We sell spare parts for small off-road motorcycles and want to add a kick start lever that folds away when the engine runs.
Riders lose or bend theirs in falls, and dealers ask for a sound replacement at a fair price.

1. It fits the engine's starter shaft: 30 straight serrations, 14 mm over the tips and 12.6 mm over the roots, along the last 20 mm. A round groove, 7 mm wide with a 12 mm root, runs round the middle of that length. The kick turns the shaft anticlockwise, seen from its end.
2. In use the pedal points straight out from the engine, parallel to the shaft. The foot pushes 120 to 155 mm from the shaft's axis. The whole grip stands at least 70 mm out from the middle of the groove, clear of the engine case.
3. Folded, the lever lies flat, square to the shaft, and is at most 25 mm thick. It can't be pushed on into the engine.
4. It stays folded or open by itself on rough ground. Hand or heel moves it with at most 25 N at the pedal's middle.
5. It takes a kick of 700 N at the pedal's middle without permanent set, and 20,000 such kicks in its life.
6. The grip is at least 45 mm long, holds a wet, muddy boot and doesn't work off.
7. It lives with mud, washing, fuel, oil and -20 to 80 °C. The outside is bright and stays free of rust.
8. It weighs at most 420 g.
9. One ordinary spanner fits it, without play on the shaft. It must not slide off if the fastening slackens.
10. We plan 30,000 a year, at a making cost of 9 euro or less.
11. We have a press shop, a machine shop, drop hammers and a welding bay. Outside suppliers do castings, heat treatment, plating, painting, rubber and plastics moulding, springs and standard parts.

## Design

## What one kick does

I put the pedal's middle 138 mm from the shaft's axis and 109 mm out from the groove's middle. The sleeve then starts 81 mm out. At 700 N:

- Shaft: 700 N × 138 mm = 97 N m.
- Pivot, if the lever folds beside the shaft: 700 N × 119 mm from its shoulder = 83 N m of bending.
- Opening stop: 700 N × 109 mm = 76 N m.

A radius of 155 mm is allowed, but would raise the pivot's bending by 14%.

## Where it folds, and what holds it

| Choice | Taken | Rejected, and why |
|---|---|---|
| Fold | Whole arm swivels on a post beside the shaft | Pedal hinged at the arm's end: it must reach 115 mm out, and twists the arm with 65 N m. That alone gives about 3 mm at the pedal with a 13 mm shank, against 0.5 mm here. The joint also sits at the boot |
| Kick stop | Lug on the arm, landing on the boss | 5 mm pin in the shoulder, 7 mm from the post's axis: 10.9 kN, or 555 MPa in shear, and its hole cuts into the post's root |
| Hold | Sprung ball in two seats | Friction washer: no definite position, and wear takes its grip |
| Main metal | 42CrMo4, hardened and chromed | Aluminium 7075 yields near the post's nominal stress; hardenable stainless costs more, though how much isn't priced yet |

The post stands square to the shaft. The shank leaves it at 25 degrees, which carries the pedal outward when the arm opens. The pedal is square to the post, so a quarter turn brings it parallel to the shaft. Shank and pedal therefore meet at 115 degrees.

## A 12 mm post inside 25 mm

The post is 11.94 mm in a 12 mm bore. Its nominal bending stress is 83 N m / 167 mm³ = 500 MPa. A 10 mm post would see 850 MPa before its root raises that. A 14 mm post would take 1 mm from each side wall of the 22 mm thick knuckle, which is heavily loaded too.

The root has a 1.5 mm radius, and the bore's mouth is chamfered to clear it. I estimate 860 to 1000 MPa in that radius. The boss yields at about 1130 MPa when tempered to 40 HRC.

The shank is 13 mm at the neck and tapers to 12 mm at the bend. At the neck, 700 N × 127 mm = 89 N m gives 413 MPa. A 16 mm shank would be stiffer, but adds about 64 g and breaks the 420 g limit.

## Stopping 76 N m close to the axis

A notch at the post's root holds a side flat, a round land and an end wall. The knuckle's lug has a tooth that runs in this notch. Folded, the tooth rests on the flat. Open, it lands on the wall while a pad beside it lands on the boss's outer face.

The wall takes 13 mm² at a mean lever of 7.1 mm, and the pad 16 mm² at 5 mm. Evenly shared, that is 76 N m / 172 mm³, or about 440 MPa. The edges carry more. If only one lands, the wall sees 820 MPa or the pad 950 MPa, so their match needs a tolerance.

A sharp root on tooth and pad would start a crack, and a raised fillet would ride on the boss's edges. So a 1.5 mm radius is sunk into the knuckle's inner face. The pad ends short of the clamp's slit.

## Two clicks in grease

A 5 mm ball sits in a pocket that opens into the bore. Its spring has a rate of about 17.7 N/mm and is compressed 2.7 mm, giving 48 N. The seat's rim meets the ball at 47 degrees, so release takes 48 N × tan 47° × 7.1 mm = 0.36 N m before friction. The lever's whole weight, hung 55 mm from the post, gives only 0.2 N m.

The pocket is drilled from the knuckle's round end, across the bore. That loads spring and ball without a second opening on the shank side. A plug closes the hole, 1.5 mm clear of the post. The ball's shallow track round the post stores grease.

## A clamp that can't slide off

The M6 bolt lies 9.1 mm from the shaft's axis. Its shank cuts the bore's edge and sits in the shaft's groove, 0.1 mm clear of the root. A slack bolt still blocks the boss.

A 1 mm slit runs from bore to shoulder, 27 degrees off the post so that it misses it. The bolt draws the free ear in. The bore's roots measure 14.2 mm, so the shaft's flanks are gripped before its tips. Ears on the far side of the eye would do the same work with extra metal.

## How 30,000 a year are made

Milling the arm from plate would start with about 3 kg of steel for a lever of 0.37 kg. Welding a bent bar to a knuckle puts the seam where bending is highest. The volume pays for forging dies.

| Piece | Material | Process | What it asks of the shape |
|---|---|---|---|
| Boss | 42CrMo4, 40 HRC, chrome | Forge, machine, broach, slit, harden, grind post, plate, bake | One flat parting, 6 degrees of draft, 1 mm of stock; teeth, thread and post masked, but not the post's end, which shows in the collar |
| Arm | 42CrMo4, 44 HRC, chrome | Draw down, bend, forge, machine knuckle, harden, grind bore, plate, bake | Knuckle, shank and pedal core in one plane; bore masked |
| Collar | 11SMnPb30, chrome | Turn from bar, cross-drill | Standard drill sizes, broken edges |
| Pedal sleeve | NBR, black | Compression mould | Grooves along the pull, bore under the core's size |
| Detent spring | Spring steel, blackened | Coil | Clear of solid when the ball lifts |

Plating can leave hydrogen in steel as hard as the boss and the arm, which may then crack under the foot. Both are therefore baked straight after plating, at some extra cost.

NBR is chosen for fuel and oil. Bought parts are the 5 mm ball, DIN 470 plug 6 × 1, ISO 8752 spring pin 4 × 18 in stainless steel, DIN 127 B6 washer and ISO 4017 bolt M6 × 25.

## Putting it together

1. Push the sleeve over the pedal core and its bead.
2. Grease the joint. Drop spring and ball through the loading hole.
3. Hold the ball down with a 2 mm punch and enter the post. Draw the punch; the post's end cone lifts the ball the rest of the way.
4. Fit the collar and drive its pin.
5. Wipe the plug's seat, then spread the plug in it with sealant.
6. In the works, slide each lever onto a test shaft, add washer and bolt, and tighten to 10 N m. Open the lever and push the pedal's middle once with 700 N, the way it is kicked. Draw the bolt to take the lever off, and put it back loosely.
7. On the engine, draw the bolt, slide the lever onto the shaft, put the bolt back and tighten to 10 N m.

## Check against the brief

| Need | Verdict |
|---|---|
| 1. Shaft | Diameters met: 12.8 and 14.2 mm over the shaft's 12.6 and 14 mm. 16.8 mm of full-depth teeth, less the groove: 97 N m / (30 × 9.8 × 0.6 × 6.7 mm³) = 82 MPa on the flanks. Their angle isn't in the brief: ask before the broach is made |
| 2. Pedal position | Met: 138 mm radius (120 to 155); grip from 81 mm out (at least 70) |
| 3. Folded | Met: about 23.2 of 25 mm over the stretched sleeve, with a rigid stop |
| 4. Hold and release | Holds 1.8 times its own weight before friction; rough ground to be tested, and the spring stiffened if it lets go. Release estimated at 5 to 7 N greased and 20 N dry, to be tested |
| 5. Kick | Missed until trials show that a second push leaves no set: the contact edges bed in at the first kick, an estimated 0.1 mm at the pedal. Each open lever therefore takes one 700 N push in the works, an extra step. Life estimated near 50,000 kicks; 20,000 to be tested |
| 6. Grip | Met for length, 55 mm; hold when wet, and the sleeve's own grip on its bead, to be tested |
| 7. Environment | Missed until the pivot has seals and the washer and bolt a rustproof finish; then to be tested. The cross pin's ends show, and would rust if only blackened, so it is stainless, which costs a little more. The zinc-plated washer and the bolt, whose finish isn't set, show too and need a rustproof one |
| 8. Mass | Met: 370 of 420 g |
| 9. Fitting | Met for the 10 mm spanner and the bolt, 0.9 mm deep in the groove; play on the clamped teeth depends on the flank angle |
| 10. Cost | Not costed; to be priced against 9 euro before dies are ordered |
| 11. Shops | Met: forged and machined in-house; hardening, plating, moulding, springs and standard parts bought |

These weak spots stay open:

- A kick-back of twice the rated load would bend the post. Ask the buyer if it must survive one; the post would have to grow.
- The knuckle is stressed as hard as the post at the bore's mouth, at the loading hole and in the sunk radius. Chrome lowers fatigue strength, so its life there must be worked out before release.
- The pedal gives an estimated 10 mm at full load, play included. The buyer must say if that will do.
- The pivot has no seal. Its post is bare but for the end, and its spring only blackened, so both rely on grease. Regreasing needs a new plug. Mud and washing call for seals, which aren't in the model yet.
- The 0.25 mm end play holds only if both pin holes and the knuckle's length keep to 0.05 mm, which the drawings must demand.

No lever is sold without the baking and the push in the works: the baking is for the rider's safety, the push because the brief allows no set.

design.py (build123d, millimetres) builds the pieces and their assembly, and ends with product, the parts list, where each made piece names the folder of its shop programs. Its other words: bodies: what moves as one, the first standing still; joins: how the copies of a body hold; joints: a tree, each at 0 in the pose drawn; holds_by: the pair that keeps a setting, or hand, or load; stops: copies that meet at the end of a range; followers: pushed along until they touch; springs: their two ends; order: each copy with the way it comes from, and how far; show: about six seconds of the product at work; stands: false if it is held, hung or bolted down; mounted: what a wall, door or bench holds; part_of: the larger machine; yearly: how many are made in a year; spec: the ratings, loads, sizes and flows of such a product; aside: pushed off its place meanwhile.

FILE: design.py
"""In the boss and the arm the post lies along -X."""
from itertools import pairwise
from math import radians, sqrt, tan

from build123d import *


KICK_N = 700  # at the pedal's middle: 97 N m on the shaft and 76 N m on the stop

# Forgings
DRAFT = 6
STOCK = 1
GRIND_STOCK = 0.1

# Boss
EYE_D = 26
BOSS_T = 20
BOSS_EDGE_R = 3
EAR_R = 6
SHOULDER = 19.5  # from the shaft's axis
SPLINE_D = 14  # takes a 14 mm starter shaft with 30 serrations
ROOT_PLAY = 0.2  # over the shaft's tips, so that the clamp grips the flanks
SPLINE_MINOR_D = 12.8
TEETH = 30
TOOTH_LAND = 0.2
OUTER_SINK_D = 17
INNER_SINK_D = 15
SLIT_W = 1
SLIT_ANGLE = 27
LAND_L = 5
LAND_R = 7  # runs out in a flat, the folded stop
WALL_Y = 2  # the edge of the notch's end wall, the kick stop
WALL_LEAN = 20
NOTCH_R, NOTCH_FLOOR_R = 3, 1
PIVOT_D = 12
POST_D = PIVOT_D - 0.06
POST_ROOT_R = 1.5
LEAD_H, LEAD_L = 0.7, 2  # the cone at the post's end, which lifts the ball at assembly
EDGE_BREAK = 0.5

# Pinch bolt ISO 4017 M6 x 25 on a spring lock washer DIN 127 B6
BOLT_D, BOLT_L, BOLT_PITCH = 6, 25, 1
SHAFT_GROOVE_D = 12  # the largest root of the starter shaft's groove
BOLT_X = -(SHAFT_GROOVE_D + BOLT_D) / 2 - 0.1  # the shank cuts the bore's edge and lies in that groove
HEAD_AF, HEAD_H = 10, 4
WASHER_BORE, WASHER_D, WASHER_T = 6.1, 11.8, 1.6
WASHER_GAP = 0.5  # the split of the washer when pressed flat
SPOT_Y, SPOT_D = -12, 13
CLEAR_D, CLEAR_DEPTH = 6.6, 16.5

# Arm, from the middle of the face that bears on the shoulder
KNUCKLE_L = 15
KNUCKLE_T = 22
KNUCKLE_END = 9.5  # from the post's axis
KNUCKLE_EDGE_R = 2.5
KNUCKLE_CORNER_R = 3.5
BEVEL_X, BEVEL_SKEW, BEVEL_SLOPE = -2.5, 20, 30  # the knuckle's sides fall away toward the boss
BORE_CHAMFER = POST_ROOT_R
END_PLAY = 0.25
LUG_L = LAND_L - NOTCH_FLOOR_R
PAD_Y = BOSS_T / 2  # open, the lug's tooth lies on the notch's wall and its pad on the boss's outer face
PAD_END, PAD_BACK_OFF = 7, 20  # the pad ends short of the slit, and leans away from the clamp's ear
RELIEF_D, RELIEF_SINK = 5, 0.5  # between tooth and pad, clears the wall's edge
LUG_ROOT_R = 1
UNDERCUT_R, UNDERCUT_RIM = 1.5, 1  # rounds the root of tooth and pad clear of the boss's edges, and ends inside the knuckle's side
FACE_END_Y = 10  # where the face for the collar ends
SHANK_D = 13  # at the neck; it tapers to the core's size at the bend
CORE_D = 12
SHANK_ANGLE = 25  # to the post
SHANK_ROOT = (-11, 20)
SHANK_L = 119  # to the pedal's axis
BACK_L, BACK_H = 10, 7.5  # the knuckle's back, along and beside the shank's axis
NOSE_Y = 12
NECK_L = 8
NECK = [(NECK_L, SHANK_D), (5, 13.3), (2.5, 14.3), (0, 17)]  # distance from the knuckle, diameter
NECK_LEAN = 0.35  # the neck swells mostly toward the post
BEND_R = 10
PEDAL_L = 61  # from the shank's axis
CORE_END_R = 4
BEAD_D, BEAD_R, BEAD_AT = 14, 2, 53  # keeps the sleeve on when wet

# Detent
BALL_D = 5
BALL_X = -8
SEAT_DEPTH = 1.4
TRACK_R, TRACK_DEPTH = 3, 0.3  # the ball's track round the post, which is also its grease groove
POCKET_D = 5.2  # drilled across the bore from the knuckle's round end, where a plug closes it
SPRING_D, SPRING_WIRE, SPRING_COILS = 5, 1, 9
SPRING_FITTED, SPRING_FREE = 14, 16.7
PLUG_D, PLUG_T = 6, 1  # expansion plug DIN 470 and its H7 seat
PLUG_GRIP = 0.1  # the domed plug goes in loose, and is drawn flattened, spread this much over its seat
PLUG_SEAT_DEPTH = 2  # to the ledge that keeps the plug off the post

# Collar on a spring pin ISO 8752 4 x 18
COLLAR_D, COLLAR_L = 19, 10
PIN_D, PIN_SINK_D = 4, 5
PIN_L, PIN_WALL, PIN_SLOT = 18, 0.8, 0.6
PIN_TIP_D, PIN_TIP_L = 3.4, 0.75

# Sleeve
SLEEVE_L = 55
SLEEVE_D, SLEEVE_TIP_D = 22.5, 21.5
SLEEVE_START = 11  # from the shank's axis
SLEEVE_CROWN, SLEEVE_TIP_R = 1.5, 4
STRETCH = 1.5  # the hollow is moulded this much under the core and its bead
VENT_D = 2  # lets the air out as the sleeve is pushed on
MOUTH_CHAMFER = 1
BAND_L = 4
GROOVES, GROOVE_R, GROOVE_DEPTH = 12, 1.5, 1

POST_L = KNUCKLE_L + END_PLAY + COLLAR_L
PIN_X = -SHOULDER - POST_L + COLLAR_L / 2
BALL_Y = POST_D / 2 - SEAT_DEPTH + BALL_D / 2
SPRING_AT = sqrt((BALL_D / 2) ** 2 - (SPRING_D / 2 - SPRING_WIRE) ** 2)  # from the centre of the ball, which nests in the end coil
POCKET_DEPTH = SPRING_AT + SPRING_FITTED
FOLDED, OPEN = 0, 90

STANDING, HANGING = ((Align.CENTER, Align.CENTER, end) for end in (Align.MIN, Align.MAX))
SHANK_WAY = Vector(-1, 0).rotate(Axis.Z, -SHANK_ANGLE)
SHANK = Plane(SHANK_ROOT, x_dir=(0, 0, 1), z_dir=SHANK_WAY)
HEEL = SHANK.origin + SHANK_WAY * SHANK_L
POCKET = Plane((BALL_X, BALL_Y), x_dir=(0, 0, 1), z_dir=(0, 1, 0))
PLUG_SEAT = Plane((BALL_X, PLUG_SEAT_DEPTH - KNUCKLE_END), x_dir=(0, 0, 1), z_dir=(0, -1, 0))
SPOT = Plane((BOLT_X, SPOT_Y), x_dir=(1, 0, 0), z_dir=(0, -1, 0))
BEVEL = Plane(Pos(BEVEL_X, 0, KNUCKLE_T / 2) * Rot(Z=-BEVEL_SKEW) * Rot(Y=BEVEL_SLOPE))

# The kick stop, seen along the post: the boss's wall, and the lug's tooth and pad a quarter turn before they land
WALL_EDGE, WALL_WAY = Vector(WALL_Y, BOSS_T / 2), Vector(0, 1).rotate(Axis.Z, WALL_LEAN)
TOOTH_ROOT, TOOTH_WAY = (v.rotate(Axis.Z, -OPEN) for v in (WALL_EDGE, WALL_WAY))
TOOTH_TIP = TOOTH_ROOT - TOOTH_WAY * (PAD_Y - LAND_R) / TOOTH_WAY.X
RELIEF_AT = TOOTH_ROOT + TOOTH_WAY * RELIEF_SINK + WALL_WAY * RELIEF_D / 2
PAD_TIP, BACK_OFF_WAY = Vector(PAD_Y, PAD_END), Vector(0, 1).rotate(Axis.Z, -PAD_BACK_OFF)
UNDERCUT_TURN = Vector(PAD_Y - UNDERCUT_R, PAD_END + UNDERCUT_R * tan(radians(PAD_BACK_OFF / 2)))
UNDERCUT_END = UNDERCUT_TURN + BACK_OFF_WAY * (KNUCKLE_T / 2 - UNDERCUT_RIM - UNDERCUT_R - UNDERCUT_TURN.Y) / BACK_OFF_WAY.Y
UNDERCUT = [TOOTH_TIP + WALL_WAY * UNDERCUT_R, RELIEF_AT - WALL_WAY * (RELIEF_D / 2 - UNDERCUT_R),
            Vector(UNDERCUT_TURN.X, RELIEF_AT.Y), UNDERCUT_TURN, UNDERCUT_END]


def serrations():
    """The corners of the serrated bore."""
    root_d = SPLINE_D + ROOT_PLAY
    gap = [(SPLINE_MINOR_D, 1, 0), (root_d, -1, 0.5), (root_d, 1, 0.5), (SPLINE_MINOR_D, -1, 1)]
    return [Vector(d / 2, side * TOOTH_LAND / 2).rotate(Axis.Z, (tooth + shift) * 360 / TEETH)
            for tooth in range(TEETH) for d, side, shift in gap]


def boss_forging():
    """The boss as it leaves the dies, with stock on its faces, shoulder, post and washer seat."""
    front = SHOULDER + BOSS_EDGE_R + STOCK
    with BuildPart() as forging:
        with BuildSketch() as outline:
            Circle(EYE_D / 2)
            Rectangle(front, EYE_D, align=(Align.MAX, Align.CENTER))
            fillet(outline.vertices().group_by(Axis.X)[0], EAR_R)
        extrude(amount=BOSS_T / 2, taper=DRAFT)
        fillet(forging.edges().group_by(Axis.Z)[-1], BOSS_EDGE_R)
        extrude(forging.faces().sort_by(Axis.Z)[-1], STOCK, taper=60)
        mirror(about=Plane.XY)
        with BuildSketch(Plane.YZ.offset(-SHOULDER)):
            Circle(PIVOT_D / 2 + STOCK)
        extrude(amount=-POST_L - STOCK)
        extrude(forging.faces().sort_by(Axis.X)[0], STOCK, taper=80)
        with BuildSketch(SPOT):
            Circle(SPOT_D / 2)
        extrude(amount=1.5 * STOCK, taper=20)
        extrude(forging.faces().sort_by(Axis.Y)[0], STOCK / 2, taper=90 - DRAFT)
    return forging.part


def notch():
    """The room that the lug swings through, from the flat of the folded stop round the land to the wall of the kick stop."""
    with BuildPart() as room:
        with BuildSketch(Plane.YZ.offset(-SHOULDER)) as outline:
            foot = WALL_EDGE - WALL_WAY * LAND_R
            Polygon((LAND_R, 0), (LAND_R, -BOSS_T), (EYE_D, -BOSS_T), (EYE_D, BOSS_T), WALL_EDGE + WALL_WAY * LAND_R, foot, align=None)
            Circle(LAND_R, mode=Mode.SUBTRACT)
            fillet(outline.vertices().sort_by_distance(foot)[0], NOTCH_R)
        extrude(amount=LAND_L)
        fillet(room.edges().group_by(Axis.X)[-1], NOTCH_FLOOR_R)
        extrude(room.faces().sort_by(Axis.X)[0], POST_ROOT_R)
    return room.part


def make_boss():
    with BuildPart() as boss:
        add(boss_forging())
        # Faces and shoulder
        with Locations((-SHOULDER, 0)):
            Box(2 * EYE_D, 2 * EYE_D, BOSS_T, align=(Align.MIN, Align.CENTER, Align.CENTER), mode=Mode.INTERSECT)
        # Post
        with BuildSketch(Plane.YZ.offset(-SHOULDER)):
            Circle(POST_D / 2)
        extrude(amount=-POST_L)
        end, root = boss.edges(Select.LAST).filter_by(GeomType.CIRCLE).sort_by(Axis.X)
        fillet(root, POST_ROOT_R)
        chamfer(boss.edges().sort_by(Axis.X)[0], LEAD_H, LEAD_L, reference=boss.faces().sort_by(Axis.X)[0])
        with Locations((PIN_X, 0)):
            Hole(PIN_D / 2)
        add(notch(), mode=Mode.SUBTRACT)
        # Ball track and seats
        with Locations(Plane.YZ.offset(BALL_X - SHOULDER)):
            Torus(POST_D / 2 - TRACK_DEPTH + TRACK_R, TRACK_R, rotation=(0, 0, 180), mode=Mode.SUBTRACT)
        with Locations(*[Rot(X=angle) * Pos(BALL_X - SHOULDER, BALL_Y) for angle in (0, OPEN)]):
            Sphere(BALL_D / 2, rotation=(0, 0, 90), mode=Mode.SUBTRACT)
        # Serrated bore
        with BuildSketch():
            Polygon(*serrations(), align=None)
        extrude(amount=BOSS_T, both=True, mode=Mode.SUBTRACT)
        for turn, sink_d in ((0, OUTER_SINK_D), (180, INNER_SINK_D)):
            with Locations(Rot(X=turn) * Pos(Z=BOSS_T / 2)):
                Cone(0, sink_d / 2, sink_d / 2, align=HANGING, mode=Mode.SUBTRACT)
        # Bolt hole: spot face, clearance, M6 thread
        for d, depth in ((SPOT_D, -HEAD_H), (CLEAR_D, CLEAR_DEPTH), (BOLT_D, EYE_D)):
            with BuildSketch(SPOT):
                Circle(d / 2)
            extrude(amount=-depth, mode=Mode.SUBTRACT)
        # Slit
        with Locations(Rot(Z=SLIT_ANGLE)):
            Box(EYE_D, SLIT_W, 2 * BOSS_T, align=(Align.MAX, Align.CENTER, Align.CENTER), mode=Mode.SUBTRACT)
    return boss.part


def arm_forging():
    """The arm as it leaves the dies, with stock on the knuckle's two faces."""
    stock = STOCK + KNUCKLE_T / 2 * tan(radians(DRAFT)) / 2
    back = SHANK.from_local_coords((0, BACK_H, 0))
    rear = -KNUCKLE_L - stock
    throat = (rear, back.Y - (back.X - rear) / tan(radians(SHANK_ANGLE)))
    with BuildPart() as forging:
        # Knuckle
        with BuildSketch():
            Polygon((rear, -KNUCKLE_T), (stock, -KNUCKLE_T), (stock, KNUCKLE_EDGE_R), (LUG_L + stock, PIVOT_D / 2), (LUG_L + stock, NOSE_Y),
                    back - SHANK_WAY * BACK_L, back, throat, align=None)
        extrude(amount=KNUCKLE_T / 2)
        draft(forging.faces().filter_by(Axis.Z, reverse=True), Plane.XY, DRAFT)
        fillet(forging.edges().filter_by_position(Axis.Z, 1, KNUCKLE_T / 2 - 1), KNUCKLE_CORNER_R)
        with BuildSketch(Plane.YZ), Locations((KNUCKLE_T / 2 - KNUCKLE_END, 0)):
            Rectangle(2 * KNUCKLE_T, 2 * KNUCKLE_T, align=(Align.MAX, Align.CENTER))
            Circle(KNUCKLE_T / 2, mode=Mode.SUBTRACT)
        extrude(amount=2 * KNUCKLE_L, both=True, mode=Mode.SUBTRACT)
        fillet(forging.edges().group_by(Axis.Z)[-1].filter_by(Axis.X, reverse=True), KNUCKLE_EDGE_R)
        split(bisect_by=BEVEL, keep=Keep.BOTTOM)
        mirror(about=Plane.XY)
        # Neck
        for distance, d in NECK:
            with BuildSketch(SHANK.offset(distance)) as section, Locations((0, NECK_LEAN * (SHANK_D - d))):
                Circle(d / 2)
        loft()
        extrude(section.sketch, -KNUCKLE_CORNER_R - STOCK)
        # Shank, bend and pedal core
        with BuildLine() as path:
            FilletPolyline(SHANK.offset(NECK_L).origin, HEEL, HEEL + (0, PEDAL_L), radius=BEND_R)
        taper, *pedal = path.edges().sort_by(Axis.Y)
        with Locations(SHANK.offset(NECK_L)):
            Cone(SHANK_D / 2, CORE_D / 2, taper.length, align=STANDING)
        with BuildSketch(SHANK.offset(NECK_L + taper.length)):
            Circle(CORE_D / 2)
        sweep(path=Wire(pedal))
        fillet(forging.edges().sort_by(Axis.Y)[-1], CORE_END_R)
        with Locations(Plane(HEEL + (0, BEAD_AT), x_dir=(0, 0, 1), z_dir=(0, 1, 0))):
            Torus(BEAD_D / 2 - BEAD_R, BEAD_R)
    return forging.part


def lug_room():
    """The room beside the lug's tooth and pad, with the radius at their root."""
    with BuildPart() as room:
        with BuildSketch(Plane.YZ):
            Polygon((-KNUCKLE_T, KNUCKLE_T), (-KNUCKLE_T, -KNUCKLE_T), (LAND_R, -KNUCKLE_T), TOOTH_TIP, TOOTH_ROOT + TOOTH_WAY * RELIEF_SINK,
                    (PAD_Y, RELIEF_AT.Y), PAD_TIP, PAD_TIP + BACK_OFF_WAY * KNUCKLE_T / 2, align=None)
            with Locations(RELIEF_AT):
                Circle(RELIEF_D / 2)
        extrude(amount=LUG_L)
        fillet(room.edges().group_by(Axis.X)[0].filter_by_position(Axis.Y, LAND_R + LUG_ROOT_R, KNUCKLE_T), LUG_ROOT_R)
    return room.part


def make_arm():
    with BuildPart() as arm:
        add(arm_forging())
        # Stop lug: its top, then the inner face beside its tooth and pad
        with Locations((LUG_L, 0)):
            Box(KNUCKLE_L, 3 * KNUCKLE_T, KNUCKLE_T, align=(Align.MIN, Align.CENTER, Align.CENTER), mode=Mode.SUBTRACT)
        add(lug_room(), mode=Mode.SUBTRACT)
        # Undercut at the root of tooth and pad
        for start, end in pairwise(map(Plane.YZ.from_local_coords, UNDERCUT)):
            with BuildSketch(Plane((start + end) / 2, x_dir=end - start, z_dir=(1, 0, 0))) as slot:
                SlotCenterToCenter((end - start).length, 2 * UNDERCUT_R)
            extrude(amount=LUG_L, mode=Mode.SUBTRACT)
            with BuildSketch(slot.workplanes[0]):
                add(slot.sketch_local)
                split(bisect_by=Plane.XZ)
            revolve(axis=Axis(start, end - start), mode=Mode.SUBTRACT)
        # Face for the collar
        with BuildSketch(), Locations((-KNUCKLE_L, FACE_END_Y)):
            Rectangle(COLLAR_L, 2 * KNUCKLE_T, align=Align.MAX)
        extrude(amount=KNUCKLE_T, both=True, mode=Mode.SUBTRACT)
        # Pivot bore
        with Locations(Plane.YZ):
            CounterSinkHole(PIVOT_D / 2, PIVOT_D / 2 + BORE_CHAMFER, KNUCKLE_L, 90)
        # Detent pocket
        with BuildSketch(POCKET.offset(POCKET_DEPTH)):
            Circle(POCKET_D / 2)
        extrude(amount=-POCKET_DEPTH - BALL_Y - KNUCKLE_END, mode=Mode.SUBTRACT)
        # Seat for the plug
        with BuildSketch(PLUG_SEAT):
            Circle(PLUG_D / 2)
        extrude(amount=PLUG_SEAT_DEPTH, mode=Mode.SUBTRACT)
    return arm.part


def make_collar():
    with BuildPart() as collar:
        Cylinder(COLLAR_D / 2, COLLAR_L)
        chamfer(collar.edges().filter_by(GeomType.CIRCLE), EDGE_BREAK)
        Hole(PIVOT_D / 2)
        with Locations(Plane.YZ.offset(COLLAR_D / 2)):
            CounterSinkHole(PIN_D / 2, PIN_SINK_D / 2, COLLAR_D, 90)
    return collar.part


def sleeve_hollow():
    """The room for the pedal core and its bead, with its lead-in and vent, as moulded."""
    radius = (CORE_D - STRETCH) / 2
    with BuildPart() as hollow:
        Cylinder(radius, PEDAL_L - SLEEVE_START, align=STANDING)
        Cone(radius + MOUTH_CHAMFER, radius, MOUTH_CHAMFER, align=STANDING)
        Cylinder(VENT_D / 2, SLEEVE_L, align=STANDING)
        with Locations((0, 0, BEAD_AT - SLEEVE_START)):
            Torus((BEAD_D - STRETCH) / 2 - BEAD_R, BEAD_R)
    return hollow.part


def make_pedal_sleeve():
    with BuildPart() as sleeve:
        with BuildSketch(Plane.XZ) as half:
            with BuildLine():
                rim = (SLEEVE_TIP_D / 2, SLEEVE_L - SLEEVE_CROWN)
                Polyline((0, SLEEVE_L), (0, 0), (SLEEVE_D / 2, 0), rim)
                TangentArc((0, SLEEVE_L), rim, tangent=(1, 0))
            make_face()
            fillet(half.vertices().sort_by_distance(rim)[0], SLEEVE_TIP_R)
        revolve(axis=Axis.Z)
        add(sleeve_hollow(), mode=Mode.SUBTRACT)
        # Grooves between the ribs
        with BuildSketch(Plane.XY.offset(BAND_L)):
            with PolarLocations(SLEEVE_TIP_D / 2 - GROOVE_DEPTH + GROOVE_R, GROOVES):
                Circle(GROOVE_R)
        extrude(amount=SLEEVE_L, mode=Mode.SUBTRACT)
    return sleeve.part


def make_detent_spring():
    with BuildPart() as spring:
        with BuildSketch():
            Circle(SPRING_D / 2)
            Circle(SPRING_D / 2 - SPRING_WIRE, mode=Mode.SUBTRACT)
        extrude(amount=SPRING_FITTED)
    return spring.part


def make_detent_ball():
    with BuildPart() as ball:
        Sphere(BALL_D / 2)
    return ball.part


def make_plug():
    with BuildPart() as plug:
        Cylinder((PLUG_D + PLUG_GRIP) / 2, PLUG_T, align=STANDING)
    return plug.part


def make_cross_pin():
    with BuildPart() as pin:
        Cylinder(PIN_D / 2, PIN_L)
        for end in pin.faces().filter_by(Plane.XY):
            chamfer(end.edges(), (PIN_D - PIN_TIP_D) / 2, PIN_TIP_L, reference=end)
        Hole(PIN_D / 2 - PIN_WALL)
        Box(PIN_SLOT, PIN_D, PIN_L, align=(Align.CENTER, Align.MIN, Align.CENTER), mode=Mode.SUBTRACT)
    return pin.part


def make_pinch_bolt():
    with BuildPart() as bolt:
        with BuildSketch():
            RegularPolygon(HEAD_AF / 2, 6, major_radius=False)
        extrude(amount=HEAD_H)
        Cone(HEAD_AF / 2 + HEAD_H, HEAD_AF / 2, HEAD_H, align=STANDING, mode=Mode.INTERSECT)
        Cylinder(BOLT_D / 2, BOLT_L, align=HANGING)
        chamfer(bolt.edges().sort_by(Axis.Z)[0], EDGE_BREAK)
    return bolt.part


def make_washer():
    with BuildPart() as washer:
        with BuildSketch():
            Circle(WASHER_D / 2)
            Circle(WASHER_BORE / 2, mode=Mode.SUBTRACT)
            Rectangle(WASHER_GAP, WASHER_D, align=(Align.CENTER, Align.MAX), mode=Mode.SUBTRACT)
        extrude(amount=WASHER_T)
    return washer.part


AT_BOSS = Location((0, 0, SLEEVE_D / 2), (0, 0, SHANK_ANGLE))
AT_ARM = AT_BOSS * Pos(-SHOULDER, 0)
AT_SLEEVE = AT_ARM * Location(HEEL + (0, SLEEVE_START), (-90, 0, 0))
AT_BALL = AT_ARM * POCKET.location
AT_WASHER = AT_BOSS * SPOT.location

if __name__ == "__main__":
    assembly = Compound(children=[
        AT_BOSS * make_boss(),  # Boss-1
        AT_ARM * make_arm(),  # Arm-1
        AT_SLEEVE * make_pedal_sleeve(),  # Pedal sleeve-1
        AT_BALL * Pos(Z=SPRING_AT) * make_detent_spring(),  # Detent spring-1
        AT_BALL * make_detent_ball(),  # Detent ball-1
        AT_ARM * PLUG_SEAT.location * make_plug(),  # Plug-1
        AT_BOSS * Location((PIN_X, 0, 0), (0, -90, 0)) * make_collar(),  # Collar-1
        AT_BOSS * Pos(PIN_X, 0) * make_cross_pin(),  # Cross pin-1
        AT_WASHER * make_washer(),  # Washer-1
        AT_WASHER * Pos(Z=WASHER_T) * make_pinch_bolt(),  # Pinch bolt-1
    ])

POST_WAY = Plane(AT_BOSS).x_dir
PEDAL_WAY, POCKET_WAY, BOLT_WAY = (Plane(at).z_dir for at in (AT_SLEEVE, AT_BALL, AT_WASHER))

product = {
    "name": "Folding kick start lever",
    "yearly": 30000,

    "pieces": {
        # Boss and arm are baked straight after plating, to drive out hydrogen
        "Boss": {"folder": "boss", "material": "alloy steel 42CrMo4", "finish": "chrome"},
        "Arm": {"folder": "arm", "material": "alloy steel 42CrMo4", "finish": "chrome"},
        "Collar": {"folder": "collar", "material": "free-cutting steel 11SMnPb30", "finish": "chrome"},
        "Pedal sleeve": {"folder": "pedal_sleeve", "material": "rubber NBR", "finish": "black rubber"},
        "Detent spring": {"folder": "detent_spring", "material": "spring steel", "finish": "blackened steel"},
        "Detent ball": {"bought": "BALL 5"},
        "Plug": {"bought": "expansion plug DIN 470 6x1", "material": "stainless steel 304", "finish": "stainless steel"},
        "Cross pin": {"bought": "spring pin ISO 8752 4x18", "material": "stainless steel 1.4310", "finish": "stainless steel"},
        "Washer": {"bought": "spring lock washer DIN 127 B6", "material": "spring steel", "finish": "zinc steel"},
        "Pinch bolt": {"bought": "ISO4017 M6x25"},  # class 8.8, tightened to 10 N m on the shaft
    },
    "bodies": {
        "boss": ["Boss-1", "Collar-1", "Cross pin-1", "Washer-1", "Pinch bolt-1"],
        "arm": ["Arm-1", "Pedal sleeve-1", "Detent spring-1", "Plug-1"],
        "ball": ["Detent ball-1"],
    },

    # The spring pin is drawn closed to its hole, from 4.4 mm free; the sleeve is drawn unstretched
    "joins": [["Cross pin-1", "Boss-1", "press"], ["Cross pin-1", "Collar-1", "press"], ["Pedal sleeve-1", "Arm-1", "press"],
              ["Plug-1", "Arm-1", "press"]],
    "joints": [
        {"name": "swivel", "type": "hinge", "on": "boss", "moves": "arm", "at": AT_ARM.position, "axis": POST_WAY,
         "range": [FOLDED, OPEN], "holds_by": ["Detent ball-1", "Boss-1"]},
        {"name": "detent", "type": "slide", "on": "arm", "moves": "ball", "at": AT_BALL.position, "axis": POCKET_WAY,
         "range": [0, SEAT_DEPTH]},
    ],
    "stops": [{"joint": "swivel", "at": angle, "between": ["Arm-1", "Boss-1"]} for angle in (FOLDED, OPEN)],
    "followers": [{"joint": "detent", "between": ["Detent ball-1", "Boss-1"], "toward": -1}],
    "springs": [{"copy": "Detent spring-1", "from": ["ball", AT_BALL.position + POCKET_WAY * SPRING_AT],
                 "to": ["arm", AT_BALL.position + POCKET_WAY * POCKET_DEPTH]}],
    "order": [
        {"put": ["Arm-1"]},
        {"put": ["Pedal sleeve-1"], "from": PEDAL_WAY, "travel": 60},
        # Spring, ball, bore, post and stops go together in water-resistant lithium EP grease, NLGI 2, with the track filled
        {"put": ["Detent spring-1"], "from": -POCKET_WAY, "travel": 40},
        {"put": ["Detent ball-1"], "from": -POCKET_WAY, "travel": 25},
        # A 2 mm pin punch through the loading hole holds the ball down until the post's cone is over it
        {"put": ["Boss-1"], "from": POST_WAY, "travel": 35, "aside": {"Detent ball-1": POCKET_WAY * SEAT_DEPTH}},
        {"put": ["Collar-1"], "from": -POST_WAY, "travel": 20},
        {"put": ["Cross pin-1"], "from": [0, 0, 1], "travel": 25},
        # The seat is wiped dry; the plug goes in with sealant on its rim, and a flat punch spreads it
        {"put": ["Plug-1"], "from": -POCKET_WAY, "travel": 10},
        {"put": ["Washer-1"], "from": BOLT_WAY, "travel": 15},
        {"put": ["Pinch bolt-1"], "from": BOLT_WAY, "travel": 35},
        # Each lever then takes one push of KICK_N, open on a test shaft, which beds in the kick stop
    ],
    "show": [
        {"move": {"swivel": OPEN}, "seconds": 2.5},
        {"move": {"swivel": OPEN}, "seconds": 1},
        {"move": {"swivel": 0}, "seconds": 2.5},
    ],
    "stands": False,
    "mounted": ["Boss-1"],
    "part_of": "motorcycle engine",
    # The second load is a full kick on the folded arm
    "spec": {"grams": 370, "loads": [{"joint": "swivel", "newtons": KICK_N},
                                     {"on": "Pedal sleeve-1", "newtons": KICK_N, "way": [0, 0, -1]}]},
}
